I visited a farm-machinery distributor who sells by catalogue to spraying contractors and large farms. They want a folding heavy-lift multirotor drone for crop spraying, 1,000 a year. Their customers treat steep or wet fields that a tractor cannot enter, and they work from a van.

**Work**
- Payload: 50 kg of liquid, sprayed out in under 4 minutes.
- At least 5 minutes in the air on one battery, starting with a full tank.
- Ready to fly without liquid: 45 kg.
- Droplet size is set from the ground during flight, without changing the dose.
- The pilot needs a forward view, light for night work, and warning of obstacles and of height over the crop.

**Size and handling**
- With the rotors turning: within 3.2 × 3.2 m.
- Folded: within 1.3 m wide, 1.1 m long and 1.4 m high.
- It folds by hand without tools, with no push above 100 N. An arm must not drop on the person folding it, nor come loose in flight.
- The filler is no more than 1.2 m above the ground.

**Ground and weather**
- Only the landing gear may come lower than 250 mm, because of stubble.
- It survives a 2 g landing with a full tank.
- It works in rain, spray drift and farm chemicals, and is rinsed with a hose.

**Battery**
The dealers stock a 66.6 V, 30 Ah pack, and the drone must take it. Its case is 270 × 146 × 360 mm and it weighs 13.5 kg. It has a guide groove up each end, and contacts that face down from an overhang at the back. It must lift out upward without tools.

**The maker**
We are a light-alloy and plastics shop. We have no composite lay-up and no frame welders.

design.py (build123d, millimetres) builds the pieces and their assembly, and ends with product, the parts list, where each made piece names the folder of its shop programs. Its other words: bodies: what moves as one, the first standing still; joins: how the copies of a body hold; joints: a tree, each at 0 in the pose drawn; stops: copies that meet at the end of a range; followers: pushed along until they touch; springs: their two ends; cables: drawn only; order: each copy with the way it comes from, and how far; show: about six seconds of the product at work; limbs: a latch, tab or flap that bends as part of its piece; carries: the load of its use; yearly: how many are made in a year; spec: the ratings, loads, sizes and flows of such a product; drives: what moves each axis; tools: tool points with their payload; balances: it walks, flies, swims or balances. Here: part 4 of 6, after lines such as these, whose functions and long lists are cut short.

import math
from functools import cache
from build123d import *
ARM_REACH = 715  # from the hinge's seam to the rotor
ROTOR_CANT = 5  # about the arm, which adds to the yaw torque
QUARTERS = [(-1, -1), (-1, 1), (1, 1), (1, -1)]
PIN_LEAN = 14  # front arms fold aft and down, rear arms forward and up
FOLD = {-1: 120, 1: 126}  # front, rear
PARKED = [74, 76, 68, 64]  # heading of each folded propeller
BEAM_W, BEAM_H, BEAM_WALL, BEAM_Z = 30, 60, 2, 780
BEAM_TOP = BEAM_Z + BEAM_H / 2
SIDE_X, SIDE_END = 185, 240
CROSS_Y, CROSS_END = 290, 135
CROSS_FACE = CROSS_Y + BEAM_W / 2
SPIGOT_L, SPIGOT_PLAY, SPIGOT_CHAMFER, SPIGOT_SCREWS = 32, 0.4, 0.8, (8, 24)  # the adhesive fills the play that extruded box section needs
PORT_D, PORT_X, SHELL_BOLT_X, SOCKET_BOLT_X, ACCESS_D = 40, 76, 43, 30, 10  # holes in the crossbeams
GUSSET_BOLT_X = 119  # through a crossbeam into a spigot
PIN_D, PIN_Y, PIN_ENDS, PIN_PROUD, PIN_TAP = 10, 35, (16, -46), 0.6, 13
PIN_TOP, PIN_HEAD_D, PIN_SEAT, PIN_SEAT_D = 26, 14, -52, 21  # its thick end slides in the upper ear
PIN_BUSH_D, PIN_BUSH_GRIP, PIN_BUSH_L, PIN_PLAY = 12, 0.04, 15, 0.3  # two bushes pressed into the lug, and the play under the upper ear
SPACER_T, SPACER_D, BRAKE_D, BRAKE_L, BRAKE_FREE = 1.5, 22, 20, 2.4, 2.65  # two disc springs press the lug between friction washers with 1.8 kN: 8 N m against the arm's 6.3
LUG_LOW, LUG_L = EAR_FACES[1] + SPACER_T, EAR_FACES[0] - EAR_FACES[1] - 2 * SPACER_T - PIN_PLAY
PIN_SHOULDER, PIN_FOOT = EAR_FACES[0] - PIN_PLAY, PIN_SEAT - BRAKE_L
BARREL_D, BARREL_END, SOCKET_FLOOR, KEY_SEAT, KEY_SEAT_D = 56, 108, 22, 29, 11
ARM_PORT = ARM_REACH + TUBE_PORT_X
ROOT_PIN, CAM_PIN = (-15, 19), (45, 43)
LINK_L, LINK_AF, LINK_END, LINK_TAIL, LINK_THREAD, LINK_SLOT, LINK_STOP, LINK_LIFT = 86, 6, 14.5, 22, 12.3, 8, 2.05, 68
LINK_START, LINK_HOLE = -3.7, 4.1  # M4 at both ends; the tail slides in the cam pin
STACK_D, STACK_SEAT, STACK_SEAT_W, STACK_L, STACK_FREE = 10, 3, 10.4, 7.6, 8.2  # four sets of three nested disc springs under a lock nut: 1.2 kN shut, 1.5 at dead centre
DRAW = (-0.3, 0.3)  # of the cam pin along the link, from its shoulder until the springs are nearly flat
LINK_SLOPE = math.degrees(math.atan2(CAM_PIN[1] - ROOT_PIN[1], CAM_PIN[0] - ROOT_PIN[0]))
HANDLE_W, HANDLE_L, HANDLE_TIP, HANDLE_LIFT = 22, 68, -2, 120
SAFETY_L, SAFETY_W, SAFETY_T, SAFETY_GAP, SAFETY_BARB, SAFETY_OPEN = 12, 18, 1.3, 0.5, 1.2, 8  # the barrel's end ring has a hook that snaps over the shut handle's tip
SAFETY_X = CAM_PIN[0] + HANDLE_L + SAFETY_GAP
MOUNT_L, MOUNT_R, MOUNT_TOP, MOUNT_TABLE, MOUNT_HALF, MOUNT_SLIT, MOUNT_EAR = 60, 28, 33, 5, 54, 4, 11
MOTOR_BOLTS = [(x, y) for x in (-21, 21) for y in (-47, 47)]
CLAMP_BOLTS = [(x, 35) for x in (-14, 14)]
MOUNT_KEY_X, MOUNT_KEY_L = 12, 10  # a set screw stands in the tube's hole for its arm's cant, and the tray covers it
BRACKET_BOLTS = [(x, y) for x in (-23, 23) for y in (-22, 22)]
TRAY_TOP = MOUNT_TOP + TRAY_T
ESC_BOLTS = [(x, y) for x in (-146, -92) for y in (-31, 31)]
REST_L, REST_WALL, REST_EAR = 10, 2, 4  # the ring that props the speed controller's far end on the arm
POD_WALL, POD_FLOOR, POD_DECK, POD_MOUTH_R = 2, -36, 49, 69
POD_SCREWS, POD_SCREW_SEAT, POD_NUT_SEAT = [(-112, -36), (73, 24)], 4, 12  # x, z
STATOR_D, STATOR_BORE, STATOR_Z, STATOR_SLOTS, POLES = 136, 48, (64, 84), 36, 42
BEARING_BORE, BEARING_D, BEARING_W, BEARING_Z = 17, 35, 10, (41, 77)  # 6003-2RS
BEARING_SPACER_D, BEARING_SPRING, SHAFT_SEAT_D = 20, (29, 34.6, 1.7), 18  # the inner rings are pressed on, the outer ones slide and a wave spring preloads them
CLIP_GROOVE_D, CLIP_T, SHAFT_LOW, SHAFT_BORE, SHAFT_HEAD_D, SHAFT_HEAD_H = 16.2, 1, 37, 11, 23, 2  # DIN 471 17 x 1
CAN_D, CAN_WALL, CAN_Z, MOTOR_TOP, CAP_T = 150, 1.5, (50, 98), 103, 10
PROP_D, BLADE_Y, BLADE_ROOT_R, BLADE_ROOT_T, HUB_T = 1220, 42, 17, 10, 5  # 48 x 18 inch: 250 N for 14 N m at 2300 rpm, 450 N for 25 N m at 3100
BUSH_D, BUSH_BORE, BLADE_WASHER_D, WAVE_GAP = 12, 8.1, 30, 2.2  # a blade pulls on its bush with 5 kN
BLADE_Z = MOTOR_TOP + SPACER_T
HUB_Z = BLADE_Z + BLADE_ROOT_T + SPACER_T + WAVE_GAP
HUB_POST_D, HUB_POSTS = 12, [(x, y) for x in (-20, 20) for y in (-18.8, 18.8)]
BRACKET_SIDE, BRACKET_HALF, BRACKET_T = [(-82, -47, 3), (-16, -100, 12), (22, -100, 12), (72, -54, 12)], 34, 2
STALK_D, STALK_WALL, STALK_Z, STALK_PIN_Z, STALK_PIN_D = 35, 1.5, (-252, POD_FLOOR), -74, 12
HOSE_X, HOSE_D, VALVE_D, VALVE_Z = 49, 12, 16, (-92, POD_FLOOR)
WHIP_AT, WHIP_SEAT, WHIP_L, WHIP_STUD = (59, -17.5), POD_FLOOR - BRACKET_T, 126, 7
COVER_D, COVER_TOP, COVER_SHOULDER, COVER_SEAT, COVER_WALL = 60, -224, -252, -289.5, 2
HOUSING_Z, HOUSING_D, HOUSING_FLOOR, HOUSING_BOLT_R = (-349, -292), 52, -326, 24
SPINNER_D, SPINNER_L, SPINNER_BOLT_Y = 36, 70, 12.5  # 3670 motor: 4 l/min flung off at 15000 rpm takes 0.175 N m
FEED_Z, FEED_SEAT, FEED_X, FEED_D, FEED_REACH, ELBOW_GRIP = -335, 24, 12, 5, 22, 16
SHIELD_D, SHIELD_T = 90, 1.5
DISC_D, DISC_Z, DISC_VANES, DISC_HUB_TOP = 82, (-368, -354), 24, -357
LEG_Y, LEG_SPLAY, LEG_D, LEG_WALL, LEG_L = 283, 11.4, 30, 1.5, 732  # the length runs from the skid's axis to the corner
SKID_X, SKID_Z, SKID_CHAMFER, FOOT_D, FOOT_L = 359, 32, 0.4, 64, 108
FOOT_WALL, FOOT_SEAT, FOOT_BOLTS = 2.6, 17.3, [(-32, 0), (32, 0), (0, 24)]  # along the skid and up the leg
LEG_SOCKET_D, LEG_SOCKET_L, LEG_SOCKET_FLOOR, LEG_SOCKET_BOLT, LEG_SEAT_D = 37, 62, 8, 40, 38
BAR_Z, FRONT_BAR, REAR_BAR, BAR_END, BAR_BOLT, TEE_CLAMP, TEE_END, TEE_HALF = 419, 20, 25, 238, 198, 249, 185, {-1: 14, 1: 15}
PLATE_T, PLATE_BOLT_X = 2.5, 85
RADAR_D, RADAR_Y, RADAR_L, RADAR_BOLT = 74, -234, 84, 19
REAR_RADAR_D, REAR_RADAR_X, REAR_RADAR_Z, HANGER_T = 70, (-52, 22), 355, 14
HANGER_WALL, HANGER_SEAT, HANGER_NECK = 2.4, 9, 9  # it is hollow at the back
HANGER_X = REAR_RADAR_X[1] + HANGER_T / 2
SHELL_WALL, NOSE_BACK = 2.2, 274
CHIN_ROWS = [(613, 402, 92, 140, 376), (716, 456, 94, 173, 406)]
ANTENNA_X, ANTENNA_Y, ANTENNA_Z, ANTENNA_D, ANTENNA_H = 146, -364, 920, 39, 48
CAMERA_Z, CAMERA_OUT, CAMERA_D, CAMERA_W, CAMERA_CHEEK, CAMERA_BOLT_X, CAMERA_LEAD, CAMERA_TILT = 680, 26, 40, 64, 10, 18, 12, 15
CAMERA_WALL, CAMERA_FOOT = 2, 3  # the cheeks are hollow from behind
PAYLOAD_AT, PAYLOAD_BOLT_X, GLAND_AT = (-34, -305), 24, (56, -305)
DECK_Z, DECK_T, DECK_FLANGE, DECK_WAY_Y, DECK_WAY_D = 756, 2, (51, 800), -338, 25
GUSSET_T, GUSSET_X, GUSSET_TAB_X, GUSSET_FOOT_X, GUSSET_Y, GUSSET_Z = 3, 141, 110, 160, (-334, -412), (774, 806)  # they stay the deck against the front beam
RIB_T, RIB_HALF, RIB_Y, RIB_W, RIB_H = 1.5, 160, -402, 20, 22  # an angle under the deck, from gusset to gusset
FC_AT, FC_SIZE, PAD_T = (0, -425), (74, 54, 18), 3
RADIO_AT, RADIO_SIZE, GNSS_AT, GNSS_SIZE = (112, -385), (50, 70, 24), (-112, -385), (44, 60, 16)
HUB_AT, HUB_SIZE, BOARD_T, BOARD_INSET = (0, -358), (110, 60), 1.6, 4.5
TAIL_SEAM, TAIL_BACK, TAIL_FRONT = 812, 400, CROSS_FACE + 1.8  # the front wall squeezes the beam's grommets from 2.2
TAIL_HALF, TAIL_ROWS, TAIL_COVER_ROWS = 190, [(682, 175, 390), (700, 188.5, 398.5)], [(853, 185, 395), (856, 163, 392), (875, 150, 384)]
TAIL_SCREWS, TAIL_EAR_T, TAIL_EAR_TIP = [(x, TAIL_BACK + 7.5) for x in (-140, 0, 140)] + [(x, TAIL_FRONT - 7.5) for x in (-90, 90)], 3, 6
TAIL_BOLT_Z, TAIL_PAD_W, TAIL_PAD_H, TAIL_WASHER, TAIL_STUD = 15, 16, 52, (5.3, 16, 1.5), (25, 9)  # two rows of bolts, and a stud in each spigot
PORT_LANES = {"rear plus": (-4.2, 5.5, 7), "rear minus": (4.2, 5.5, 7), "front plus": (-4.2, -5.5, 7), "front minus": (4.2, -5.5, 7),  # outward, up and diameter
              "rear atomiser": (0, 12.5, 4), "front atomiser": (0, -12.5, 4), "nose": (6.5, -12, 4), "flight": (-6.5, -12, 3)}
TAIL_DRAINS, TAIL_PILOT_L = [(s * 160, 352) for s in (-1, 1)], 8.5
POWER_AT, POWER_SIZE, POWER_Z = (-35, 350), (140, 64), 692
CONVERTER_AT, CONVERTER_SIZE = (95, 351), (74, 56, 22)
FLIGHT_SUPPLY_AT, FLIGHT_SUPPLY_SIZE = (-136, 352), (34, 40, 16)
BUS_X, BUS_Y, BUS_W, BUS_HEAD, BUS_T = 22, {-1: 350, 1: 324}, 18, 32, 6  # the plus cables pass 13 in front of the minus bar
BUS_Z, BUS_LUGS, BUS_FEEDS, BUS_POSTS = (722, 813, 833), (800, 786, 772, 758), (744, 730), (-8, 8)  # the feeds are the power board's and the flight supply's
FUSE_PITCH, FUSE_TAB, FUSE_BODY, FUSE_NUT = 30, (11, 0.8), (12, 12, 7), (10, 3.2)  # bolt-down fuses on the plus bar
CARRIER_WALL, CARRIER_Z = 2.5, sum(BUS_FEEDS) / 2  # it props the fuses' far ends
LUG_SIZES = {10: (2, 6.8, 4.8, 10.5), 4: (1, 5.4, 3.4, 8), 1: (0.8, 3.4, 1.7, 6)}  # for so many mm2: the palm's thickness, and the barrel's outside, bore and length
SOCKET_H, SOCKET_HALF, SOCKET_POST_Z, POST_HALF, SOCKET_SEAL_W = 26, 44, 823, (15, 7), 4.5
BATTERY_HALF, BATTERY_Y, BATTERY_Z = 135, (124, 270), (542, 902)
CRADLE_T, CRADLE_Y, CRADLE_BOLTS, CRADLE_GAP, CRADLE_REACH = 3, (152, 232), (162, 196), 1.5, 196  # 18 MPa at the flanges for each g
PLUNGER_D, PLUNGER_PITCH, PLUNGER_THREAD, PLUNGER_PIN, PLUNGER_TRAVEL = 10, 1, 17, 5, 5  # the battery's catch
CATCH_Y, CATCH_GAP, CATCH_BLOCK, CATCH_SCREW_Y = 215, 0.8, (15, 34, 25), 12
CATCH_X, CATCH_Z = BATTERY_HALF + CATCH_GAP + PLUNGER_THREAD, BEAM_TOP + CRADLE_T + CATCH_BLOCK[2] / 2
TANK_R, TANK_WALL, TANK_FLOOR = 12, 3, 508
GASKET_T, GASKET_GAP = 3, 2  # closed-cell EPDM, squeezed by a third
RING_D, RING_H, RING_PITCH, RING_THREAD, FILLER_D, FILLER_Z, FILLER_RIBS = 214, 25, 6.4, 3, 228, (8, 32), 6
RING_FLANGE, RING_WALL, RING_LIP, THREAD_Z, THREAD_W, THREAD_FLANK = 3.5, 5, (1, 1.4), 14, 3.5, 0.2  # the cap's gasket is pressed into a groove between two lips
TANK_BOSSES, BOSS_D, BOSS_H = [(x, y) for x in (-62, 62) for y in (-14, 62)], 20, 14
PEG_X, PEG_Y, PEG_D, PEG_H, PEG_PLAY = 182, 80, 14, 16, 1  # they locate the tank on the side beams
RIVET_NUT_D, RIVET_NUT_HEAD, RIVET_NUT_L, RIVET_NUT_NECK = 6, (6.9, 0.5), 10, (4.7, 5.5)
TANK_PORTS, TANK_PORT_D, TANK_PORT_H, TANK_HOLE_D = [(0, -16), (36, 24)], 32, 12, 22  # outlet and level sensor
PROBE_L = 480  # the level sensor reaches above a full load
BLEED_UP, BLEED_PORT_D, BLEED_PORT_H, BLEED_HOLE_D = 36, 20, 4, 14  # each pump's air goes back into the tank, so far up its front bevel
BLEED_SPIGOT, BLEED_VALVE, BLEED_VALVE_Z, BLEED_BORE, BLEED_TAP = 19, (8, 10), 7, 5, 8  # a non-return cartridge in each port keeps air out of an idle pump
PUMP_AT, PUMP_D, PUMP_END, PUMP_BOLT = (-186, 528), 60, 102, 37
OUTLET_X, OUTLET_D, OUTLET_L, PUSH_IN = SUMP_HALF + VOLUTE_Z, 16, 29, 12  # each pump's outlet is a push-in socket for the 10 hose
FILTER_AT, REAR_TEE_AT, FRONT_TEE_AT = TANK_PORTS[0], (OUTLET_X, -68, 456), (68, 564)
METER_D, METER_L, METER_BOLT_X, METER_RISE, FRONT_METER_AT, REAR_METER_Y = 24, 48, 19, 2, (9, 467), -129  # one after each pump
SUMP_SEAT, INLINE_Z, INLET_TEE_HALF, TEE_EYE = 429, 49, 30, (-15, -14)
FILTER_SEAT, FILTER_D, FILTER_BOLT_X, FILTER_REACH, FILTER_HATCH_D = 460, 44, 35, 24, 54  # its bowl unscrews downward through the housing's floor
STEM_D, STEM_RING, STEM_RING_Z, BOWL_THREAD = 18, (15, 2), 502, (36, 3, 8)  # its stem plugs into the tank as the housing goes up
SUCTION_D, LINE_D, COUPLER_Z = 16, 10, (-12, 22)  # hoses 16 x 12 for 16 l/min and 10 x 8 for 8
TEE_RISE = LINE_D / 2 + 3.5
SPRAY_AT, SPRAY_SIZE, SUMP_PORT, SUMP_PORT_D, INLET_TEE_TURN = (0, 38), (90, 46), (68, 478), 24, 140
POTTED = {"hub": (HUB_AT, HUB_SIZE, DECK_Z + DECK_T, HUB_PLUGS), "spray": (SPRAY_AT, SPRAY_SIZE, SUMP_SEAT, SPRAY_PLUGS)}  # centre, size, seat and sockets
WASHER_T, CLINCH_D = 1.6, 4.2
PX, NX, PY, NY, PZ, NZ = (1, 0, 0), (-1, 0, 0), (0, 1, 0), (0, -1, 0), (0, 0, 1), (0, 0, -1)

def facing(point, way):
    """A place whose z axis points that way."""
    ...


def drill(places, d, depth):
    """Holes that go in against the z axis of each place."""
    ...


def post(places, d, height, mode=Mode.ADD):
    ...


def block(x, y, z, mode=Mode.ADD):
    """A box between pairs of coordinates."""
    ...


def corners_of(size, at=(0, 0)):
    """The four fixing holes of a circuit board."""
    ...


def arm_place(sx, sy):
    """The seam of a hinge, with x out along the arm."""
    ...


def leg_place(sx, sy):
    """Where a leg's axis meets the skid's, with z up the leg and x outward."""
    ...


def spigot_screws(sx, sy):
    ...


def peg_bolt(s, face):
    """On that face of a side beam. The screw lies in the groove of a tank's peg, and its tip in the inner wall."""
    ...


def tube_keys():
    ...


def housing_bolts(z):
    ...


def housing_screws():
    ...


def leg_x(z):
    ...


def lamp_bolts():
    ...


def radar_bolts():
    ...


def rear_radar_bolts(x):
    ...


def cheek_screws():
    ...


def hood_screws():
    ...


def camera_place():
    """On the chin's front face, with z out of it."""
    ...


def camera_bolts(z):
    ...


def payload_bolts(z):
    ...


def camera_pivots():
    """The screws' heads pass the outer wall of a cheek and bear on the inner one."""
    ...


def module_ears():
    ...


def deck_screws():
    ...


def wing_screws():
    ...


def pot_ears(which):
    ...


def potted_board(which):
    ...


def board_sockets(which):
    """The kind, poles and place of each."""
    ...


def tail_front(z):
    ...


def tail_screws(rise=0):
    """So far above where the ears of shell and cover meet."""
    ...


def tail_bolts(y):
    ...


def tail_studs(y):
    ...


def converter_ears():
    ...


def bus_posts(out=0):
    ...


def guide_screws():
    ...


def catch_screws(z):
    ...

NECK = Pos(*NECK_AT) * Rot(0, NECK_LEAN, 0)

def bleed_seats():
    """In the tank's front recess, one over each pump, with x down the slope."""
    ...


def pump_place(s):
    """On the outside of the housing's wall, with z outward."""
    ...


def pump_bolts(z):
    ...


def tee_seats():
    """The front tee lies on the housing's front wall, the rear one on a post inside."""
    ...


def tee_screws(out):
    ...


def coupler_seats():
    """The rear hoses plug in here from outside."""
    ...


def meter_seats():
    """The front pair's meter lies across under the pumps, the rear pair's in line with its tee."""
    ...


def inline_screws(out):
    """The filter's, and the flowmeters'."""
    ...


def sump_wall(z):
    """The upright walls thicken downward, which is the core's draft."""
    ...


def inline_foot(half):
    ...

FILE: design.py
@cache
def make_flowmeter():
    """The liquid runs along y."""
    ends = [facing((0, s * METER_L / 2, METER_RISE), (0, s, 0)) for s in (-1, 1)]
    with BuildPart() as part:
        extrude(inline_foot(METER_BOLT_X), 3)
        post([facing((0, -METER_D / 2, METER_RISE), PY)], METER_D, METER_D)
        post([facing((0, -METER_L / 2, METER_RISE), PY)], LINE_D + 6, METER_L)
        block((-7, 7), (-9, 9), (METER_RISE, METER_D / 2 + 6))
        drill(ends[:1], LINE_D - 2, METER_L)
        drill(ends, LINE_D, PUSH_IN)
    return part.part


# ======== Where every copy stands

ARMS = [arm_place(*q) for q in QUARTERS]
HANDS = [-sx * sy for sx, sy in QUARTERS]  # the side of the hinge pin, and the sense of the rotor
PINS = [arm * Rot(0, sy * PIN_LEAN, 0) * Pos(0, hand * PIN_Y, 0) for arm, hand, (sx, sy) in zip(ARMS, HANDS, QUARTERS)]
LINKS = [arm * Pos(ROOT_PIN[0], 0, ROOT_PIN[1]) * Rot(0, -LINK_SLOPE, 0) for arm in ARMS]
HANDLES = [arm * Pos(CAM_PIN[0], 0, CAM_PIN[1]) for arm in ARMS]
PODS = [arm * Pos(ARM_REACH, 0, 0) * Rot(hand * ROTOR_CANT, 0, 0) for arm, hand in zip(ARMS, HANDS)]
PARK_TURNS = [round(heading - math.degrees(math.atan2(arm.x_axis.direction.Y, arm.x_axis.direction.X))) % 360 for arm, heading in zip(ARMS, PARKED)]
ROTORS = [pod * Rot(0, 0, turn) for pod, turn in zip(PODS, PARK_TURNS)]
LEGS = [leg_place(*q) for q in QUARTERS]
TEES = [Pos(sx * leg_x(BAR_Z), sy * LEG_Y, BAR_Z) * Rot(0, 0, 90 - 90 * sx) for sx, sy in QUARTERS]
REAR_BAR_AT, HOME = Pos(0, LEG_Y, BAR_Z), Location()
LINK_SPAN = math.dist(ROOT_PIN, CAM_PIN)
PLATE_Z, DECK_TOP = BAR_Z - FRONT_BAR / 2 - PLATE_T, DECK_Z + DECK_T


def on_bar(pole, z, way=NX):
    """On the back of the minus (-1) or plus (1) bar."""
    return Location(Plane((pole * BUS_X, BUS_Y[pole] + BUS_T, z), x_dir=way, z_dir=PY))


def port_lane(sx, name, y):
    out, up, d = PORT_LANES[name]
    return sx * (PORT_X + out), y, BEAM_Z + up


def arm_lug(pole, sx, sy):
    """It points to its lead's lane in the port."""
    z, (x, y, lane_z) = BUS_LUGS[2 * (sx < 0) + (sy < 0)], port_lane(sx, f"{'front' if sy < 0 else 'rear'} {'plus' if pole > 0 else 'minus'}", 0)
    return on_bar(pole, z, (x - pole * BUS_X, 0, lane_z - z))


LUGS = [arm_lug(pole, *q) for pole in (-1, 1) for q in QUARTERS]
FUSES = [on_bar(1, z) for z in BUS_FEEDS]
FEED_LUGS, FLIGHT_LUGS = [[on_bar(-1, z), fuse * Pos(FUSE_PITCH, 0, FUSE_TAB[1])] for z, fuse in zip(BUS_FEEDS, FUSES)]


def on(frames, *places):
    return [frame * place for frame in frames for place in places]


def raised(places, by):
    return [place * Pos(0, 0, by) for place in places]


def behind(places, grip):
    """The nut's place for each bolt."""
    return [place * Pos(0, 0, -grip) * Rot(180, 0, 0) for place in places]


def upright(points, z):
    return [Pos(x, y, z) for x, y in points]


def hanging(points, z):
    return [facing((x, y, z), NZ) for x, y in points]


BLADE_PIVOTS = [(0, BLADE_Y), (0, -BLADE_Y)]
CHEEKS = [facing((0, s * BRACKET_HALF, STALK_PIN_Z), (0, s, 0)) for s in (-1, 1)]
CHIN_WALL = SHELL_WALL * -(camera_place().z_axis.direction.Y + camera_place().z_axis.direction.Z)
AT = {
    # frame
    "Side beam": [Pos(s * SIDE_X, 0, BEAM_Z) * Rot(0, 0, s * 90) for s in (-1, 1)],
    "Front beam": [Pos(0, -CROSS_Y, BEAM_Z) * Rot(0, 0, 180)],
    "Rear beam": [Pos(0, CROSS_Y, BEAM_Z)],
    "Beam screw": [p for q in QUARTERS for p in spigot_screws(*q)],
    "Beam grommet": [facing((s * PORT_X, end * CROSS_FACE, BEAM_Z), (0, end, 0)) for end in (-1, 1) for s in (-1, 1)],
    "Frame screw": [facing((s * SHELL_BOLT_X, BEAM_WALL - CROSS_FACE, BEAM_Z), PY) for s in (-1, 1)]
    + hanging([(s * SIDE_X, y) for s in (-1, 1) for y in CRADLE_BOLTS] + [(s * SOCKET_BOLT_X, CROSS_Y) for s in (-1, 1)], BEAM_TOP - BEAM_WALL),
    # hinges and latches
    **{f"{half} {k + 1}": [arm] for half in ("Fork", "Knuckle") for k, arm in enumerate(ARMS)},
    "Hinge pin": PINS,
    "Hinge spacer": on(PINS, Pos(0, 0, LUG_LOW + LUG_L), Pos(0, 0, LUG_LOW - SPACER_T)),
    "Hinge bush": on(PINS, Pos(0, 0, LUG_LOW + LUG_L - PIN_BUSH_L), facing((0, 0, LUG_LOW + PIN_BUSH_L), NZ)),
    "Hinge spring": behind(PINS, -PIN_SEAT),
    "Pin washer": behind(PINS, -PIN_FOOT),
    "Pin screw": behind(PINS, WASHER_T - PIN_FOOT),
    "Root pin": on(LINKS, Rot(90, 0, 0)),
    "Cam pin": on(LINKS, Pos(LINK_SPAN, 0, 0) * Rot(90, 0, 0)),
    "Latch link": on(LINKS, Location(Plane((LINK_START, 0, 0), x_dir=PY, z_dir=PX))),
    "Latch spring": on(LINKS, facing((LINK_SPAN + STACK_SEAT, 0, 0), PX)),
    "Latch nut": on(LINKS, Location(Plane((LINK_SPAN + STACK_SEAT + STACK_L, 0, 0), x_dir=PY, z_dir=PX))),
    "Safety catch": ARMS,
    "Latch handle": HANDLES,
    "Arm tube": ARMS,
    "Tube screw": on(ARMS, *tube_keys()),
    "Tube grommet": on(ARMS, Pos(ARM_PORT, 0, 0)),
    # pods
    "Motor mount": PODS,
    "Clamp screw": on(PODS, *hanging(CLAMP_BOLTS, -MOUNT_EAR)),
    "Controller tray": raised(PODS, MOUNT_TOP),
    "Speed controller": raised(PODS, TRAY_TOP),
    "Mount key": [pod * Pos(hand * MOUNT_KEY_X, 0, MOUNT_TOP - 0.2) for pod, hand in zip(PODS, HANDS)],
    "Controller screw": on(PODS, *hanging(ESC_BOLTS[2:], MOUNT_TOP)),
    "Controller rest": PODS,
    "Rest screw": on(PODS, *hanging(ESC_BOLTS[:2], MOUNT_TOP - REST_EAR)),
    "Motor base": PODS,
    "Motor screw": on(PODS, *hanging(MOTOR_BOLTS, MOUNT_TOP - MOUNT_TABLE)),
    "Stator": PODS,
    "Bearing outer ring": on(PODS, *[Pos(0, 0, z) for z in BEARING_Z]),
    "Bearing inner ring": on(PODS, *[Pos(0, 0, z) for z in BEARING_Z]),
    "Bearing spacer": raised(PODS, BEARING_Z[0] + BEARING_W),
    "Bearing spring": raised(PODS, BEARING_Z[1] - BEARING_SPRING[2]),
    "Pod shell left": PODS,
    "Pod shell right": PODS,
    "Pod screw": on(PODS, *[facing((x, -POD_SCREW_SEAT, z), NY) for x, z in POD_SCREWS]),
    # rotors
    "Rotor cap": ROTORS,
    "Rotor can": ROTORS,
    "Magnet ring": ROTORS,
    "Rotor shaft": ROTORS,
    "Circlip": raised(ROTORS, BEARING_Z[0] - CLIP_T),
    "Hub clamp": ROTORS,
    "Hub screw": on(ROTORS, *upright(HUB_POSTS, HUB_Z + HUB_T)),
    "Blade screw": on(ROTORS, *hanging(BLADE_PIVOTS, MOTOR_TOP - CAP_T)),
    "Blade bush": on(ROTORS, *upright(BLADE_PIVOTS, MOTOR_TOP)),
    "Blade washer": on(ROTORS, *upright(BLADE_PIVOTS, MOTOR_TOP), *upright(BLADE_PIVOTS, BLADE_Z + BLADE_ROOT_T)),
    "Wave washer": on(ROTORS, *upright(BLADE_PIVOTS, HUB_Z - WAVE_GAP)),
    "Blade nut": on(ROTORS, *upright(BLADE_PIVOTS, HUB_Z + HUB_T)),
    "Blade clockwise": on(ROTORS[0::2], *upright(BLADE_PIVOTS, BLADE_Z)),
    "Blade anticlockwise": on(ROTORS[1::2], *upright(BLADE_PIVOTS, BLADE_Z)),
    # stalks
    "Stalk bracket": PODS,
    "Bracket screw": on(PODS, *hanging(BRACKET_BOLTS, POD_FLOOR - BRACKET_T)),
    "Check valve": on(PODS, Pos(HOSE_X, 0, 0)),
    "Valve nut": on(PODS, *hanging([(HOSE_X, 0)], POD_FLOOR - BRACKET_T)),
    "Whip aerial": on(PODS[::3], Pos(*WHIP_AT, WHIP_SEAT)),
    "Aerial nut": on(PODS[::3], Pos(*WHIP_AT, POD_FLOOR)),
    "Stalk": PODS,
    "Stalk pin": on(PODS, facing((0, 0, STALK_PIN_Z), PY)),
    "Stalk saddle": on(PODS, *[Location(Plane((0, 0, STALK_PIN_Z), x_dir=PX, z_dir=way)) for way in (NY, PY)]),
    "Stalk washer": on(PODS, *CHEEKS),
    "Stalk screw": on(PODS, *raised(CHEEKS, WASHER_T)),
    "Stalk hose": on(PODS, Pos(HOSE_X, 0, 0)),
    "Atomiser cover": PODS,
    "Cover screw": on(PODS, *[Pos(*p) for p in housing_bolts(COVER_SEAT)]),
    "Atomiser housing": PODS,
    "Blanking screw": on(PODS, *housing_screws()),
    "Splash shield": raised(PODS, HOUSING_Z[0] - SHIELD_T),
    "Shield screw": on(PODS, *hanging([(0, s * SPINNER_BOLT_Y) for s in (-1, 1)], HOUSING_Z[0] - SHIELD_T)),
    "Feed elbow": on(PODS, Location(Plane((FEED_SEAT, 0, FEED_Z), x_dir=PZ, z_dir=PX))),
    "Atomiser motor": PODS,
    "Atomiser rotor": PODS,
    "Atomiser disc": PODS,
    "Disc deck": PODS,
    "Disc nut": behind(PODS, -DISC_Z[0]),
    # landing gear
    "Leg socket": raised(LEGS, LEG_L),
    "Socket screw": behind(LEGS, LEG_SOCKET_FLOOR - LEG_L),
    "Leg": raised(LEGS, LEG_D / 2),
    "Leg bolt": on(LEGS, facing((0, LEG_SOCKET_D / 2, LEG_L - LEG_SOCKET_BOLT), PY)),
    "Foot half": on(LEGS, HOME, Rot(0, 0, 180)),
    "Foot bolt": on(LEGS, *[facing((-FOOT_SEAT, y, z), NX) for y, z in FOOT_BOLTS]),
    "Skid": on(LEGS[1::2], Location(Plane((0, -FOOT_L / 2, 0), x_dir=PX, z_dir=PY))),
    "Front tee": TEES[::3],
    "Rear tee": TEES[1:3],
    "Tee bolt": [facing((sx * x, sy * LEG_Y - TEE_HALF[sy], BAR_Z), NY) for sx, sy in QUARTERS for x in (TEE_CLAMP, BAR_BOLT)],
    "Front bar": [Pos(0, -LEG_Y, BAR_Z)],
    "Rear bar": [REAR_BAR_AT * Location(Plane((-BAR_END, 0, 0), x_dir=NZ, z_dir=PX))],
    "Sensor plate": [Pos(0, 0, PLATE_Z)],
    "Plate bolt": hanging([(s * PLATE_BOLT_X, -LEG_Y) for s in (-1, 1)], PLATE_Z),
    "Light bar": [HOME],
    "Light bar lens": [HOME],
    "Front radar": [Pos(0, RADAR_Y, PLATE_Z)],
    "Sensor screw": upright(radar_bolts(), PLATE_Z + PLATE_T) + hanging(lamp_bolts(), PLATE_Z),
    "Radar hanger": [REAR_BAR_AT],
    "Rear radar": [REAR_BAR_AT],
    "Hanger bolt": [REAR_BAR_AT * facing((HANGER_X, -TEE_HALF[1], 0), NY)],
    "Hanger screw": on([REAR_BAR_AT], *rear_radar_bolts(REAR_RADAR_X[1] + HANGER_SEAT)),
    # nose
    "Avionics deck": [HOME],
    "Deck gusset": [HOME],
    "Deck gusset mirrored": [HOME],
    "Deck rib": [HOME],
    "Deck screw": [Pos(x, y, DECK_TOP + GUSSET_T * (abs(x) > GUSSET_X)) for x, y in deck_screws()],
    "Deck nut": [facing((x, y, DECK_Z - RIB_T * (y == RIB_Y)), NZ) for x, y in deck_screws()],
    "Gusset screw": [facing((s * GUSSET_BOLT_X, -CROSS_FACE - GUSSET_T, BEAM_Z), NY) for s in (-1, 1)],
    "Clinch nut": behind(wing_screws(), DECK_T) + hanging(pot_ears("hub") + module_ears(), DECK_Z),
    "Deck grommet": upright([(s * PORT_X, DECK_WAY_Y) for s in (-1, 1)], DECK_TOP),
    "Hub tray": [HOME],
    "Hub board": [potted_board("hub")],
    "Hub potting": [HOME],
    "Damping pad": [Pos(*FC_AT, DECK_TOP)],
    "Flight controller": [Pos(*FC_AT, DECK_TOP + PAD_T)],
    "Radio": [Pos(*RADIO_AT, DECK_TOP)],
    "Satellite receiver": [Pos(*GNSS_AT, DECK_TOP)],
    "Module screw": upright(pot_ears("hub") + module_ears(), DECK_TOP + 2),
    "Nose shell": [HOME],
    "Camera bracket": [camera_place()],
    "Camera": [Pos(*(camera_place() * Pos(0, 0, CAMERA_OUT)).position) * Rot(CAMERA_TILT, 0, 0)],
    "Camera screw": [camera_place() * place for place, d in camera_pivots()[1::2]],
    "Payload socket": [Pos(*PAYLOAD_AT, CHIN_ROWS[0][0])],

    "Fitting screw": camera_bolts(CAMERA_FOOT) + payload_bolts(CHIN_ROWS[0][0] - 3) + pump_bolts(3) + tee_screws(4)[:1],
    "Gland": hanging([GLAND_AT], CHIN_ROWS[0][0]),
    "Gland nut": upright([GLAND_AT], CHIN_ROWS[0][0] + SHELL_WALL),
    "Nose hood": [HOME],
    "Nose screw": cheek_screws() + hood_screws(),
    "Antenna": upright([(s * ANTENNA_X, ANTENNA_Y) for s in (-1, 1)], ANTENNA_Z),
    "Antenna nut": hanging([(s * ANTENNA_X, ANTENNA_Y) for s in (-1, 1)], ANTENNA_Z - SHELL_WALL),
    # tail and battery
    "Battery socket": [HOME],
    "Bus bar": [Location(Plane((s * BUS_X, BUS_Y[s] + BUS_T, 0), x_dir=PX, z_dir=NY)) for s in (-1, 1)],
    "Post screw": bus_posts(BUS_T),
    "Cable lug": LUGS,
    "Lug screw": raised(LUGS, LUG_SIZES[10][0]) + raised(FEED_LUGS, LUG_SIZES[4][0]) + raised(FLIGHT_LUGS, LUG_SIZES[1][0]) + raised(FUSES, FUSE_TAB[1]),
    "Feed lug": FEED_LUGS,
    "Flight lug": FLIGHT_LUGS,
    "Feed fuse": FUSES[:1],
    "Flight fuse": FUSES[1:],
    "Fuse carrier": [on_bar(1, CARRIER_Z)],
    "Carrier screw": behind([on_bar(1, CARRIER_Z)], BUS_T + CARRIER_WALL),
    "Fuse nut": on(FUSES, Pos(FUSE_PITCH, 0, -FUSE_NUT[1])),
    "Socket gasket": [Location(Plane((0, TAIL_FRONT - GASKET_GAP, SOCKET_POST_Z), x_dir=NX, z_dir=PY))],
    "Tail shell": [HOME],
    "Tail bolt": tail_bolts(CROSS_FACE - BEAM_WALL),
    "Tail stud": behind(tail_studs(CROSS_FACE - BEAM_WALL - SPIGOT_PLAY), TAIL_STUD[0] - TAIL_STUD[1]),
    "Tail washer": [facing((x, tail_front(z - TAIL_WASHER[1] / 2) + SHELL_WALL, z), PY) for x, y, z in (place.position for place in tail_bolts(0) + tail_studs(0))],
    "Drain valve": upright(TAIL_DRAINS, TAIL_ROWS[0][0]),
    "Port seal left": [HOME],
    "Port seal right": [HOME],
    "Tail gasket": [HOME],
    "Power board": [Pos(*POWER_AT, POWER_Z)],
    "Converter": [Pos(*CONVERTER_AT, POWER_Z)],
    "Flight supply": [Pos(*FLIGHT_SUPPLY_AT, POWER_Z)],
    "Board screw": upright(corners_of(POWER_SIZE, POWER_AT), POWER_Z + BOARD_T) + upright(converter_ears(), POWER_Z + 2) + upright(pot_ears("spray"), SUMP_SEAT + 2),
    "Tail cover": [HOME],
    "Tail screw": tail_screws(TAIL_EAR_T),
    "Battery cradle": [HOME],
    "Battery guide": [Location(Plane((s * (BATTERY_HALF + CRADLE_GAP), sum(CRADLE_Y) / 2, 0), x_dir=(0, -s, 0), z_dir=(-s, 0, 0))) for s in (-1, 1)],
    "Guide screw": guide_screws(),
    "Catch block": [HOME],
    "Catch screw": catch_screws(BEAM_TOP),
    "Plunger body": [facing((CATCH_X, CATCH_Y, CATCH_Z), PX)],
    "Plunger pin": [facing((CATCH_X, CATCH_Y, CATCH_Z), PX)],
    "Battery": [HOME],
    # tank
    "Tank": [HOME],
    "Tank boss": upright(TANK_BOSSES, TANK_FLOOR),
    "Tank peg": upright([(i * PEG_X, j * PEG_Y) for i, j in QUARTERS], BEAM_TOP),
    "Outlet port": upright(TANK_PORTS[:1], TANK_FLOOR),
    "Tank port": upright(TANK_PORTS[1:], TANK_FLOOR),
    "Bleed port": behind(bleed_seats(), 0),
    "Bleed valve": raised(behind(bleed_seats(), 0), BLEED_VALVE_Z),
    "Bleed elbow": raised(bleed_seats(), BLEED_PORT_H),
    "Level sensor": upright(TANK_PORTS[1:], TANK_FLOOR - TANK_PORT_H),
    "Neck ring": [NECK],
    "Strainer": raised([NECK], RING_FLANGE),
    "Cap gasket": [NECK],
    "Filler cap": [NECK],
    "Vent valve": raised([NECK], FILLER_Z[1] + 8),
    "Pump housing": [HOME],
    "Housing screw": hanging(TANK_BOSSES, TANK_FLOOR - BOSS_H - 3),
    "Pump": [pump_place(s) for s in (-1, 1)],
    "Pump impeller": [pump_place(s) for s in (-1, 1)],
    "Inlet tee": [Pos(0, *PUMP_AT) * Rot(INLET_TEE_TURN, 0, 0)],
    "Line filter": upright([FILTER_AT], FILTER_SEAT),
    "Filter bowl": upright([FILTER_AT], FILTER_SEAT),
    "Stem ring": upright([FILTER_AT], STEM_RING_Z),
    "Flowmeter": meter_seats(),
    "Line tee": raised(tee_seats(), TEE_RISE),
    "Hose coupler": coupler_seats(),
    "Coupler nut": behind(coupler_seats(), sump_wall(REAR_TEE_AT[2] - 3)),
    "Potting tray": [HOME],
    "Spray board": [potted_board("spray")],
    "Potting": [HOME],
    "Plumbing screw": inline_screws(3) + tee_screws(4)[1:],
}
AT["Gear nut"] = (behind(AT["Leg bolt"], LEG_SOCKET_D) + behind(AT["Foot bolt"], 2 * FOOT_SEAT)
                  + [nut_ for bolt in AT["Tee bolt"] + AT["Hanger bolt"] for nut_ in behind([bolt], 2 * TEE_HALF[1 if bolt.position.Y > 0 else -1])]
                  + behind(AT["Plate bolt"], PLATE_T + FRONT_BAR))
AT["Frame nut"] = behind(AT["Frame screw"][:2], BEAM_WALL + DECK_T) + behind(AT["Frame screw"][2:6], BEAM_WALL + CRADLE_T) + raised(AT["Tail washer"], TAIL_WASHER[2])
AT["Fitting nut"] = (behind(camera_bolts(0), CHIN_WALL) + behind(payload_bolts(CHIN_ROWS[0][0]), SHELL_WALL) + behind(pump_bolts(0), sump_wall(PUMP_AT[1] - 3))
                     + behind(tee_screws(0)[:1], sump_wall(FRONT_TEE_AT[1] + TEE_EYE[1] - 3)))
AT["Tail nut"] = behind(AT["Tail screw"], 2 * TAIL_EAR_T)
AT["Peg nut"] = on(AT["Side beam"], peg_bolt(-1, -1), peg_bolt(1, -1))
AT["Peg screw"] = raised(AT["Peg nut"], RIVET_NUT_HEAD[1])
SOCKETS_ON = {which: [] for which in POTTED}  # the copies on each potted board
for which in POTTED:
    for kind, poles, place in board_sockets(which):
        name = f"{kind} socket {poles}"
        AT.setdefault(name, []).append(place)
        SOCKETS_ON[which].append(f"{name}-{len(AT[name])}")


# ======== How it moves

def spot(place, z=0):
    return [round(v, 4) for v in (place * Pos(0, 0, z)).position]


def heading(place, way=PZ):
    return [round(v, 6) for v in (place * Pos(*way)).position - place.position]


def copies(name, picks=None):
    return [f"{name}-{i + 1}" for i in (range(len(AT[name])) if picks is None else picks)]


def share(name, k):
    """The numbers of that piece's copies on arm k."""
    each = len(AT[name]) // 4
    return list(range(k * each, (k + 1) * each))


def of_arm(k, *names):
    return [copy for name in names for copy in copies(name, share(name, k))]


def blades_of(k):
    return "Blade anticlockwise" if HANDS[k] > 0 else "Blade clockwise", [k // 2 * 2, k // 2 * 2 + 1]


def aerial_of(k):
    return [k // 3] if k in (0, 3) else []


def hinge(name, on, moves, place, way=PZ, **more):
    return {"name": name, "type": "hinge", "on": on, "moves": moves, "at": spot(place), "axis": heading(place, way), **more}


def slide(name, place, travel, **more):
    return {"name": name, "type": "slide", "on": "frame", "moves": name, "at": spot(place), "axis": heading(place), "range": [0, travel], **more}


def ready_to_fold(k):
    """The latch is open, and the folded blades lie along the arm."""
    return {f"safety {k + 1}": SAFETY_OPEN, f"handle {k + 1}": HANDLE_LIFT, f"link {k + 1}": LINK_LIFT, f"rotor {k + 1}": HANDS[k] * (180 - PARK_TURNS[k])}


# Every screw in tapped metal, but for those that hold plastic covers, and the root of each latch link go in with thread locker. The latches' cams are greased,
# and the hinges' friction washers stay dry.
bodies, joints, stops, drives, joins = {"frame": ["Front beam-1"]}, [], [], [], []
followers, springs, limbs = [], [], []
for k, (sx, sy) in enumerate(QUARTERS):
    n = k + 1
    fork, knuckle, handle = f"Fork {n}-1", f"Knuckle {n}-1", f"Latch handle-{n}"
    bodies[f"arm {n}"] = [knuckle] + copies("Whip aerial", aerial_of(k)) + copies("Aerial nut", aerial_of(k)) + of_arm(
        k, "Hinge bush", "Arm tube", "Tube screw", "Tube grommet", "Safety catch", "Motor mount", "Mount key", "Clamp screw", "Controller tray", "Controller rest", "Rest screw", "Speed controller",
        "Controller screw", "Motor base", "Motor screw", "Stator", "Bearing spring", "Bearing outer ring",
        "Pod shell left", "Pod shell right", "Pod screw", "Stalk bracket", "Bracket screw", "Check valve", "Valve nut", "Stalk", "Stalk pin", "Stalk saddle", "Stalk washer",
        "Stalk hose", "Atomiser cover", "Cover screw", "Stalk screw", "Atomiser housing", "Blanking screw", "Splash shield", "Shield screw", "Feed elbow", "Atomiser motor")
    bodies[f"link {n}"] = of_arm(k, "Root pin", "Latch link", "Latch spring", "Latch nut")
    bodies[f"cam pin {n}"] = of_arm(k, "Cam pin")
    bodies[f"handle {n}"] = [handle]
    bodies[f"rotor {n}"] = of_arm(k, "Rotor cap", "Rotor can", "Magnet ring", "Rotor shaft", "Bearing inner ring", "Bearing spacer", "Circlip", "Hub clamp", "Hub screw",
                                  "Blade screw", "Blade bush", "Blade washer", "Wave washer", "Blade nut")
    bodies[f"disc {n}"] = of_arm(k, "Atomiser rotor", "Atomiser disc", "Disc deck", "Disc nut")
    front = QUARTERS.index((sx, -1))
    first = {**ready_to_fold(front), f"fold {front + 1}": FOLD[-1]} if sy > 0 else {}  # the front arm folds first
    joints += [  # the latch holds an arm spread, and the friction washers hold it anywhere else
        hinge(f"fold {n}", "frame", f"arm {n}", PINS[k], (0, 0, HANDS[k]), range=[0, FOLD[sy]], after={**ready_to_fold(k), **first}, holds_by=[handle, knuckle]),
        hinge(f"link {n}", "frame", f"link {n}", LINKS[k], NY, range=[0, LINK_LIFT], after={f"handle {n}": HANDLE_LIFT}, holds_by="hand"),
        {"name": f"draw {n}", "type": "slide", "on": f"link {n}", "moves": f"cam pin {n}", "at": spot(HANDLES[k]), "axis": heading(LINKS[k], PX), "range": DRAW},
        hinge(f"handle {n}", f"cam pin {n}", f"handle {n}", HANDLES[k], NY, range=[0, HANDLE_LIFT], after={f"safety {n}": SAFETY_OPEN}, holds_by=[handle, f"Safety catch-{n}"]),
        hinge(f"rotor {n}", f"arm {n}", f"rotor {n}", PODS[k] * Pos(0, 0, STATOR_Z[0]), (0, 0, HANDS[k])),
        hinge(f"disc {n}", f"arm {n}", f"disc {n}", PODS[k] * Pos(0, 0, HOUSING_FLOOR), NZ)]
    stops += [{"joint": f"fold {n}", "at": end, "between": [knuckle, fork]} for end in (0, FOLD[sy])]
    stops += [{"joint": f"handle {n}", "at": 0, "between": [handle, knuckle]}, {"joint": f"handle {n}", "at": HANDLE_LIFT, "between": [handle, f"Latch link-{n}"]},
              {"joint": f"link {n}", "at": 0, "between": [f"Latch link-{n}", knuckle]}, {"joint": f"link {n}", "at": LINK_LIFT, "between": [f"Latch link-{n}", fork]},
              {"joint": f"draw {n}", "at": DRAW[0], "between": [f"Cam pin-{n}", f"Latch link-{n}"]}]
    followers.append({"joint": f"draw {n}", "between": [handle, knuckle], "toward": -1})
    springs.append({"copy": f"Latch spring-{n}", "from": [f"cam pin {n}", spot(AT["Latch spring"][k])], "to": [f"link {n}", spot(AT["Latch nut"][k])]})
    limbs.append({"name": f"safety {n}", "of": f"Safety catch-{n}", "box": [[BARREL_END - SAFETY_L, -SAFETY_W, BARREL_D / 2], [BARREL_END + SAFETY_L, SAFETY_W, BARREL_D]],
                  "at": spot(ARMS[k] * Pos(SAFETY_X + SAFETY_T / 2, 0, BARREL_D / 2)), "axis": heading(ARMS[k], PY), "range": [0, SAFETY_OPEN]})
    for j, (side, blade) in enumerate(zip("ab", copies(*blades_of(k)))):
        bodies[f"blade {n}{side}"] = [blade]
        joints.append(hinge(f"blade {n}{side}", f"rotor {n}", f"blade {n}{side}", ROTORS[k] * Pos(*BLADE_PIVOTS[j], BLADE_Z), (0, 0, 1 - 2 * j), range=[0, 180], holds_by=[f"Blade washer-{4 * k + 3 + j}", blade]))
        stops += [{"joint": f"blade {n}{side}", "at": end, "between": [blade, f"Hub clamp-{n}"]} for end in (0, 180)]
    drives += [{"joint": f"rotor {n}", "by": [f"Stator-{n}", f"Magnet ring-{n}"], "rated": 15, "peak": 28, "speed": 3100 * 6, "brake": False},
               {"joint": f"disc {n}", "by": [f"Atomiser motor-{n}", f"Atomiser rotor-{n}"], "rated": 0.2, "peak": 0.3, "speed": 15000 * 6, "brake": False}]
    joins += [[f"{a}-{n}", f"{b}-{n}", how] for a, b, how in (
        ("Motor mount", "Arm tube", "clamp"), ("Stator", "Motor base", "glue"), ("Rotor can", "Rotor cap", "glue"), ("Magnet ring", "Rotor can", "glue"),
        ("Rotor shaft", "Rotor cap", "press"), ("Circlip", "Rotor shaft", "snap"), ("Stalk", "Atomiser cover", "glue"), ("Disc deck", "Atomiser disc", "weld"))]
    joins += [[f"Stalk hose-{n}", f"{fitting}-{n}", "press"] for fitting in ("Check valve", "Feed elbow")]  # the collets of push-in fittings grip it
    joins += [[fork, beam_, "glue"] for beam_ in (f"Side beam-{(sx + 3) // 2}", "Front beam-1" if sy < 0 else "Rear beam-1")]
    joins += [[f"Arm tube-{n}", knuckle, "glue"], [f"Safety catch-{n}", f"Arm tube-{n}", "glue"],
              [f"Leg-{n}", f"{'Front' if sy < 0 else 'Rear'} tee-{(sx + 3) // 2}", "clamp"]]
    joins += [[ring_, f"Rotor shaft-{n}", "press"] for ring_ in of_arm(k, "Bearing inner ring")]
    joins += [[bush, knuckle, "press"] for bush in of_arm(k, "Hinge bush")]
for n in (1, 2):
    bodies[f"impeller {n}"] = [f"Pump impeller-{n}"]
    joints.append(hinge(f"pump {n}", "frame", f"impeller {n}", AT["Pump"][n - 1]))
    drives.append({"joint": f"pump {n}", "by": [f"Pump-{n}", f"Pump impeller-{n}"], "rated": 0.03, "peak": 0.06, "speed": 8000 * 6, "brake": False})
    joins.append(["Inlet tee-1", f"Pump-{n}", "press"])  # a push-in collet on the pump's stub
    joins.append(["Tank-1", f"Side beam-{n}", "rests"])  # on its pegs; it lifts out with its pumps once the pegs' screws, four hoses and the payload plug are off
bodies["cap"], bodies["battery"], bodies["catch"] = ["Filler cap-1", "Vent valve-1"], ["Battery-1"], ["Plunger pin-1"]
joints += [{"name": "cap", "type": "screw", "on": "frame", "moves": "cap", "at": spot(NECK), "axis": heading(NECK), "pitch": RING_PITCH, "range": [0, 360], "comes_out": True, "holds_by": ["Cap gasket-1", "Filler cap-1"]},
           slide("catch", AT["Plunger pin"][0], PLUNGER_TRAVEL, holds_by=["Plunger pin-1", "Plunger body-1"]),
           slide("battery", Pos(0, sum(CRADLE_Y) / 2, BEAM_Z), 300, comes_out=True, after={"catch": PLUNGER_TRAVEL}, holds_by=["Plunger pin-1", "Battery-1"])]
bodies["bowl"] = ["Filter bowl-1"]
joints.append({"name": "bowl", "type": "screw", "on": "frame", "moves": "bowl", "at": spot(AT["Filter bowl"][0]), "axis": NZ, "pitch": BOWL_THREAD[1], "range": [0, 720], "comes_out": True,
               "holds_by": ["Filter bowl-1", "Line filter-1"]})
stops.append({"joint": "battery", "at": 0, "between": ["Battery-1", "Battery cradle-1"]})
joins += [[copy, "Tank-1", "weld"] for copy in copies("Tank boss") + copies("Tank peg") + copies("Tank port") + copies("Outlet port") + copies("Bleed port") + copies("Neck ring")]  # spin-welded in a jig
joins += [[copy, "Avionics deck-1", "press"] for copy in copies("Clinch nut")]
joins += [[copy, f"{which.title()} board-1", "solder"] for which in POTTED for copy in SOCKETS_ON[which]]
joins += [[valve, port, "press"] for valve, port in zip(copies("Bleed valve"), copies("Bleed port"))]
joins += [[copy, f"Side beam-{i // 2 + 1}", "crimp"] for i, copy in enumerate(copies("Peg nut"))]
joins += [["Damping pad-1", "Avionics deck-1", "glue"], ["Flight controller-1", "Damping pad-1", "glue"], ["Vent valve-1", "Filler cap-1", "press"],
          ["Strainer-1", "Neck ring-1", "rests"], ["Cap gasket-1", "Neck ring-1", "press"],
          ["Spray board-1", "Potting-1", "glue"], ["Potting-1", "Potting tray-1", "glue"], ["Hub board-1", "Hub potting-1", "glue"], ["Hub potting-1", "Hub tray-1", "glue"],
          ["Tail gasket-1", "Tail cover-1", "glue"], ["Socket gasket-1", "Battery socket-1", "glue"], ["Port seal left-1", "Tail shell-1", "glue"], ["Port seal right-1", "Tail shell-1", "glue"],
          ["Light bar lens-1", "Light bar-1", "glue"]]  # as the lamp is sold


def every(joint, value):
    return {f"{joint} {n}": value for n in range(1, 5)}


def blades(value):
    return {f"blade {n}{side}": value for n in range(1, 5) for side in "ab"}


SHOW_TURNS = 6 * 360
show = [
    {"move": blades(90), "seconds": 0.7},
    {"move": {**every("rotor", SHOW_TURNS), **every("disc", 2 * SHOW_TURNS), "pump 1": SHOW_TURNS, "pump 2": SHOW_TURNS}, "seconds": 2.4, "steady": True},
    {"move": {**blades(0), **every("safety", SAFETY_OPEN)}, "seconds": 0.5},
    {"move": every("handle", HANDLE_LIFT), "seconds": 0.4},
    {"move": {**every("safety", 0), **every("link", LINK_LIFT), **{f"rotor {k + 1}": SHOW_TURNS + HANDS[k] * (180 - PARK_TURNS[k]) for k in range(4)}}, "seconds": 0.5},
    {"move": {"fold 1": FOLD[-1], "fold 4": FOLD[-1]}, "seconds": 0.9},
    {"move": {"fold 2": FOLD[1], "fold 3": FOLD[1]}, "seconds": 0.9}]


# ======== Order of assembly

def put(name, picks=None, way=PZ, travel=75):
    """One step for each copy, which comes from that way of its own."""
    return [{"put": copies(name, [i]), "from": heading(AT[name][i], way), "travel": travel} for i in (range(len(AT[name])) if picks is None else picks)]


def start(name, i=0):
    return [{"put": copies(name, [i])}]


def group(name, steps, way, travel):
    return [{"group": name, "steps": steps}, {"put": [f"@{name}"], "from": way, "travel": travel}]


def together(names, i, way, travel):
    return [{"put": [f"{name}-{i + 1}" for name in names], "from": heading(AT[names[0]][i], way), "travel": travel}]


def bolted(name, picks, nut_name, first):
    """Bolts, each with its nut; first is the number of the nut less that of its bolt."""
    return [step for i in picks for step in put(name, [i]) + put(nut_name, [first + i], travel=10)]


def from_inside(name, picks):
    """Reached in from above: off its bolt, and up."""
    return [{"put": copies(name, [i]), "path": [[12 * v for v in heading(AT[name][i])], [0, 0, 130]]} for i in picks]


def into_tub(name, picks, x=30):
    """Let down into the tail beside the battery's socket, and moved forward onto its seat."""
    return [{"put": copies(name, [i]), "path": [[0, 14, 0], *[[math.copysign(x, AT[name][i].position.X), 0, 0]] * (x > 0), [0, 0, 130]]} for i in picks]


def arm_steps(k):
    n, up, down, out = k + 1, heading(PODS[k]), heading(PODS[k], NZ), heading(PINS[k], PX)

    def fit(name, way=PZ, travel=40):
        return put(name, share(name, k), way, travel)

    rings = ["Bearing outer ring", "Bearing inner ring"]
    rotor = start("Rotor cap", k) + fit("Rotor shaft", PZ, 70) + fit("Blade screw", PZ, 45) + group(f"can {n}", start("Rotor can", k) + fit("Magnet ring", NZ), down, 15)
    rotor += together(rings, 2 * k + 1, NZ, 55) + fit("Bearing spacer", NZ, 45)  # each bearing is pressed on by its inner ring
    motor = start("Motor base", k) + fit("Bearing spring") + fit("Stator") + group(f"rotor {n}", rotor, up, 60) + together(rings, 2 * k, NZ, 20) + fit("Circlip", NZ, 10)
    tray = start("Speed controller", k) + fit("Controller tray", NZ, 10) + fit("Controller screw")
    bracket = start("Stalk bracket", k) + put("Whip aerial", aerial_of(k), NZ, 30) + put("Aerial nut", aerial_of(k), PZ, 10) + fit("Check valve", PZ, 60) + fit("Valve nut", PZ, 60)
    atomiser = (start("Atomiser housing", k) + fit("Blanking screw") + together(["Atomiser motor", "Atomiser rotor"], k, PZ, 90) + fit("Splash shield", NZ) + fit("Shield screw")
                + group(f"disc {n}", start("Atomiser disc", k) + fit("Disc deck", PZ, 10), down, 40)
                + fit("Disc nut") + fit("Feed elbow") + fit("Atomiser cover", PZ, 50) + fit("Cover screw", PZ, 70) + fit("Stalk") + fit("Stalk pin", PZ, 55) + fit("Stalk saddle") + fit("Stalk hose"))
    arm = start(f"Knuckle {n}") + fit("Hinge bush", PZ, 20) + fit("Arm tube", PX, 110) + fit("Tube screw")
    pod = (fit("Controller rest", PX, 190) + fit("Tube grommet", PZ, 20) + fit("Motor mount", PX, 65) + fit("Mount key") + fit("Clamp screw")
           + group(f"tray {n}", tray, up, 20) + group(f"motor {n}", motor, up, 20) + fit("Motor screw") + fit("Rest screw")
           + fit("Pod shell left", PY, 90) + fit("Pod shell right", NY, 90) + fit("Pod screw", PZ, 70)
           + group(f"bracket {n}", bracket, down, 50) + fit("Bracket screw", PZ, 80) + group(f"atomiser {n}", atomiser, down, 70) + fit("Stalk washer") + fit("Stalk screw"))
    under = [[10 * v for v in heading(LINKS[k], NZ)], [20 * v for v in heading(HANDLES[k], NZ)]]  # the springs and their nut lie in the handle as the link is screwed through them
    latch = start("Latch handle", k) + fit("Cam pin", PZ, 25) + [{"put": [f"{name}-{n}"], "path": under} for name in ("Latch spring", "Latch nut")] + fit("Latch link", NZ, 40)
    return (group(f"arm {n}", arm, out, 40) + fit("Hinge spacer", (0, HANDS[k], 0), 55) + fit("Hinge pin", PZ, 90) + fit("Hinge spring", PZ, 10) + fit("Pin washer", PZ, 10)
            + fit("Pin screw", PZ, 15) + fit("Root pin", (0, 0, HANDS[k]), 60) + group(f"latch {n}", latch, heading(LINKS[k], PX), 20) + fit("Safety catch", PX, 645) + pod)


def propeller_steps(k):
    washers = share("Blade washer", k)
    return (put("Blade bush", share("Blade bush", k)) + put("Blade washer", washers[:2]) + put(blades_of(k)[0], blades_of(k)[1][::HANDS[k]]) + put("Blade washer", washers[2:])
            + put("Wave washer", share("Wave washer", k)) + put("Hub clamp", [k]) + put("Hub screw", share("Hub screw", k)) + put("Blade nut", share("Blade nut", k)))


def side_steps(s):
    """A side beam with its two corners."""
    front, rear = ("Fork 1-1", "Fork 2-1") if s == 0 else ("Fork 4-1", "Fork 3-1")
    return (start("Side beam", s) + [{"put": [front], "from": NY, "travel": 40}, {"put": [rear], "from": PY, "travel": 40}]
            + put("Beam screw", [8 * s + i for i in (0, 1, 4, 5)], travel=20))


def leg_steps(k):
    return put("Leg", [k], NZ, 420) + bolted("Leg bolt", [k], "Gear nut", 0)


def potted(which, tray, resin, travel):
    """The resin is poured round the sockets. The leads are plugged in when the unit is in its place."""
    fitted = start(f"{which.title()} board") + [{"put": [copy], "from": PZ, "travel": 10} for copy in SOCKETS_ON[which]]
    return group(f"potted {which} board", start(tray) + group(f"{which} board", fitted, PZ, 20) + [{"put": copies(resin), "in_place": "poured"}], PZ, travel)


frame_steps = (side_steps(0) + put("Front beam", way=NX, travel=40) + put("Rear beam", way=PX, travel=40) + group("far side", side_steps(1), PX, 40)
               + put("Beam screw", [4 * k + i for k in range(4) for i in (2, 3)], travel=20) + put("Beam grommet", travel=15) + put("Peg nut", travel=15))
gear_steps = (put("Leg socket", way=NZ, travel=15) + put("Socket screw") + leg_steps(0) + leg_steps(1)
              + [{"put": [tee], "from": heading(LEGS[k], NZ), "travel": 400} for k, tee in enumerate(("Front tee-1", "Rear tee-1"))]
              + put("Front bar", way=PX) + put("Rear bar", travel=75) + put("Radar hanger", way=PX, travel=250) + put("Front tee", [1], PX) + put("Rear tee", [1], PX) + leg_steps(2) + leg_steps(3)
              + bolted("Tee bolt", range(8), "Gear nut", 16) + bolted("Hanger bolt", [0], "Gear nut", 24)
              + put("Skid", way=PY, travel=20) + put("Foot half", way=PX, travel=30) + bolted("Foot bolt", range(12), "Gear nut", 4))
sensor_steps = (group("sensors", start("Sensor plate") + put("Front radar", way=NZ, travel=15) + put("Sensor screw", range(4), travel=15), NZ, 20) + bolted("Plate bolt", range(2), "Gear nut", 25)
                + together(["Light bar", "Light bar lens"], 0, PZ, 20) + put("Sensor screw", (4, 5), travel=15) + put("Rear radar", way=NX, travel=20) + put("Hanger screw", travel=25))
cradle = (start("Battery cradle") + put("Battery guide", travel=10) + put("Guide screw", travel=10) + put("Catch block", travel=10) + put("Catch screw", travel=15)
          + together(["Plunger body", "Plunger pin"], 0, PZ, 30))
tub = (start("Tail shell") + put("Drain valve", way=NZ, travel=10) + put("Power board", travel=160) + put("Converter", travel=160) + put("Flight supply", travel=160)
       + put("Board screw", range(8), travel=20))
plus_bar = (start("Bus bar", 1) + put("Fuse carrier", way=NZ, travel=15) + put("Carrier screw", travel=15) + put("Fuse nut", travel=10) + put("Feed fuse", travel=10) + put("Flight fuse", travel=10)
            + put("Cable lug", range(4, 8), travel=15) + put("Feed lug", [1], travel=15) + put("Flight lug", [1], travel=15) + put("Lug screw", (4, 5, 6, 7, 12, 13, 9, 11), travel=15))
minus_bar = start("Bus bar") + put("Cable lug", range(4), travel=15) + put("Feed lug", [0], travel=15) + put("Flight lug", [0], travel=15) + put("Lug screw", (0, 1, 2, 3, 8, 10), travel=15)
tail_steps = (group("cradle", cradle, PZ, 300) + bolted("Frame screw", range(2, 6), "Frame nut", 0)
              + put("Battery socket", travel=30) + put("Frame screw", (6, 7)) + put("Socket gasket", travel=55) + put("Tail stud", travel=20) + group("tail", tub, PY, 60)
              + put("Tail bolt", travel=45) + into_tub("Tail washer", range(6)) + into_tub("Frame nut", range(6, 12))
              + [{"group": "plus bar", "steps": plus_bar}, {"put": ["@plus bar"], "path": [[0, 33, 0], [0, 0, 140]]}] + put("Post screw", (2, 3), travel=20)  # each bar is wired above the tub and let down
              + [{"group": "minus bar", "steps": minus_bar}, {"put": ["@minus bar"], "path": [[0, 7, 0], [0, 0, 140]]}] + put("Post screw", (0, 1), travel=20)
              + into_tub("Port seal left", [0], 0) + into_tub("Port seal right", [0], 0)
              + group("tail cover", start("Tail cover") + put("Tail gasket", way=NZ, travel=50), PZ, 75) + bolted("Tail screw", range(len(TAIL_SCREWS)), "Tail nut", 0))
deck = (start("Avionics deck") + put("Clinch nut", travel=10) + put("Deck grommet", travel=10) + put("Damping pad", travel=10) + put("Flight controller", travel=10)
        + put("Deck gusset", travel=10) + put("Deck gusset mirrored", travel=10) + put("Deck rib", way=NZ, travel=10) + bolted("Deck screw", range(6), "Deck nut", 0))
chin = (start("Nose shell") + put("Camera bracket", travel=15) + put("Payload socket", way=NZ, travel=20) + bolted("Fitting screw", range(4), "Fitting nut", 0) + put("Camera", way=NY, travel=50)
        + put("Camera screw", travel=20) + put("Gland", travel=15) + put("Gland nut", travel=15))
nose_steps = (group("deck", deck, NY, 20) + bolted("Frame screw", range(2), "Frame nut", 0) + put("Gusset screw", travel=20)
              + put("Radio", travel=60) + put("Satellite receiver", travel=60) + potted("hub", "Hub tray", "Hub potting", 20) + put("Module screw", travel=15)
              + group("chin", chin, NZ, 90) + put("Nose screw", range(4), travel=15)
              + group("hood", start("Nose hood") + put("Antenna", travel=15) + put("Antenna nut", travel=15), PZ, 80) + put("Nose screw", range(4, 8), travel=15))
pumps = ["Pump", "Pump impeller"]
sump = (start("Pump housing") + potted("spray", "Potting tray", "Potting", 90) + put("Board screw", (8, 9), travel=20)
        + put("Line filter", travel=100) + put("Stem ring", travel=15) + put("Flowmeter", travel=120)
        + put("Hose coupler", travel=20) + put("Coupler nut", travel=12) + put("Line tee", travel=20) + put("Plumbing screw", travel=20)
        + together(pumps, 0, PZ, 80) + put("Inlet tee", way=PX, travel=20) + together(pumps, 1, PZ, 80) + put("Fitting screw", range(4, 8))
        + from_inside("Fitting nut", range(4, 8)) + bolted("Fitting screw", [8], "Fitting nut", 0))
tank = (start("Tank") + put("Neck ring", travel=10) + put("Tank boss", way=NZ, travel=10) + put("Tank peg", way=NZ, travel=10) + put("Tank port", way=NZ, travel=10)
        + put("Outlet port", way=NZ, travel=10) + put("Bleed port", way=NZ, travel=25) + put("Bleed valve", way=NZ, travel=25) + put("Bleed elbow", travel=15) + put("Level sensor", way=NZ, travel=PROBE_L + 10)
        + group("sump", sump, NZ, 90)  # the level probe's lead is plugged in while the housing hangs below the tank
        + put("Housing screw", travel=95) + put("Filter bowl", way=NZ, travel=60)
        + put("Strainer", travel=100) + put("Cap gasket", travel=10))
cap_steps = [{"group": "cap", "steps": start("Filler cap") + put("Vent valve", travel=15)}, {"put": ["@cap"], "from": heading(NECK), "travel": 20, "lead": RING_PITCH, "at": spot(NECK)}]
battery_steps = [{"put": ["Battery-1"], "from": PZ, "travel": 380, "aside": {"Plunger pin-1": [PLUNGER_TRAVEL, 0, 0]}}]
order = (frame_steps + gear_steps + sensor_steps + tail_steps + [step for k in range(4) for step in arm_steps(k)] + nose_steps
         + group("tank", tank, PZ, 520) + put("Peg screw", travel=40) + cap_steps + battery_steps + [step for k in range(4) for step in propeller_steps(k)])


#
# 67 V  battery (18 cells, 30 Ah, 600 A peak, own fuse and switch) -> socket -> two copper bus bars.
#       Each speed controller: a pair of 10 mm2 from the bars, 56 A in a loaded hover, 140 A peak; three 6 mm2 phases to its stator.
#       Power board: a pair of 4 mm2 to an XT60 plug, 23 A, behind a 40 A fuse on the plus bar. Its six fuses feed the four atomisers (4.8 A, 7.5 A peak,
#       driver in the motor), the payload socket (1.5 A) and the converter (2 A).
#       Flight supply: a pair of 1 mm2 of its own, 0.2 A, behind a 5 A fuse on the plus bar.
#       Spray board, from the payload socket: two pumps (0.5 A, current-limiting driver in the motor), 5 V for both flowmeters and the level probe.
# 12 V  converter, 10 A -> hub board, a self-resetting fuse for each: lamp (2 A, switched by a MOSFET), radio (0.7 A), both radars (0.3 A each), camera (0.2 A).
# 5 V   the flight controller (1 A) has two inputs: the flight supply, 3 A, and in its bus lead the hub board's step-down converter, 3 A.
#       That one also feeds the satellite receiver (0.4 A) and its two antennas.
# PWM   flight controller -> hub board -> each speed controller on a line of its own.
# CAN   inside the nose, 1 Mbit/s: flight controller, radio and satellite receiver.
#       Outside, 125 kbit/s, which bears the long stubs: both radars, payload socket, and through the power board the atomisers and the battery's data.
# Wet   the tail is sealed, and drains through two valves. The nose is a draining cowl: all that it covers is potted or IP67, with sealed plugs.
# Flow  tank -> filter -> two pumps -> a flowmeter and a tee for each pair of arms -> check valves -> discs, 4 l/min to each.
#       The top of each volute is vented into the tank through a 1 mm orifice and a non-return valve, so the pumps flood as the tank is filled.
#       What runs back that way leaves ahead of the meters. The hoses rise into the corners' chambers, which are open below and have tumbled edges.
# Fold  the leads and the hose cross each hinge in a braided sleeve, on the side of the way that is far from the pin: a folded arm bends it to a radius of 72.
#       It is tied in the corner's chamber and slides in the arm, where the hose is heat-set to a coil that draws it back.
# The rotors have no brakes or encoders. They are stopped by the remote's disarm, and cut off by the battery's switch.

RED, LEAD, HOSE, PUMP_HOSE = "red silicone", "black silicone", "#cfdcec plastic", "black plastic"
LANES = {"plus": (4, 1), "signal": (0, 11), "minus": (-4, 1), "aerial": (-14, -3), "hose": (0, -10), "atomiser": (14, -3)}  # across and up in an arm
SLEEVE_LANES = {"plus": (3.6, 3), "signal": (0, 7.3), "minus": (-3.6, 3), "aerial": (-7.2, -1.5), "hose": (0, -5), "atomiser": (7.2, -1.5), "sleeve": (0, 0)}
SLEEVE_D, SLEEVE_OFF, SLEEVE_DROP = 22, 8, 12
COIL_START, COIL_R, COIL_PITCH, COIL_TURNS = 160, 21, 120, 3  # it gives up the 75 that a fold takes
POWER_PLUG_H = 8
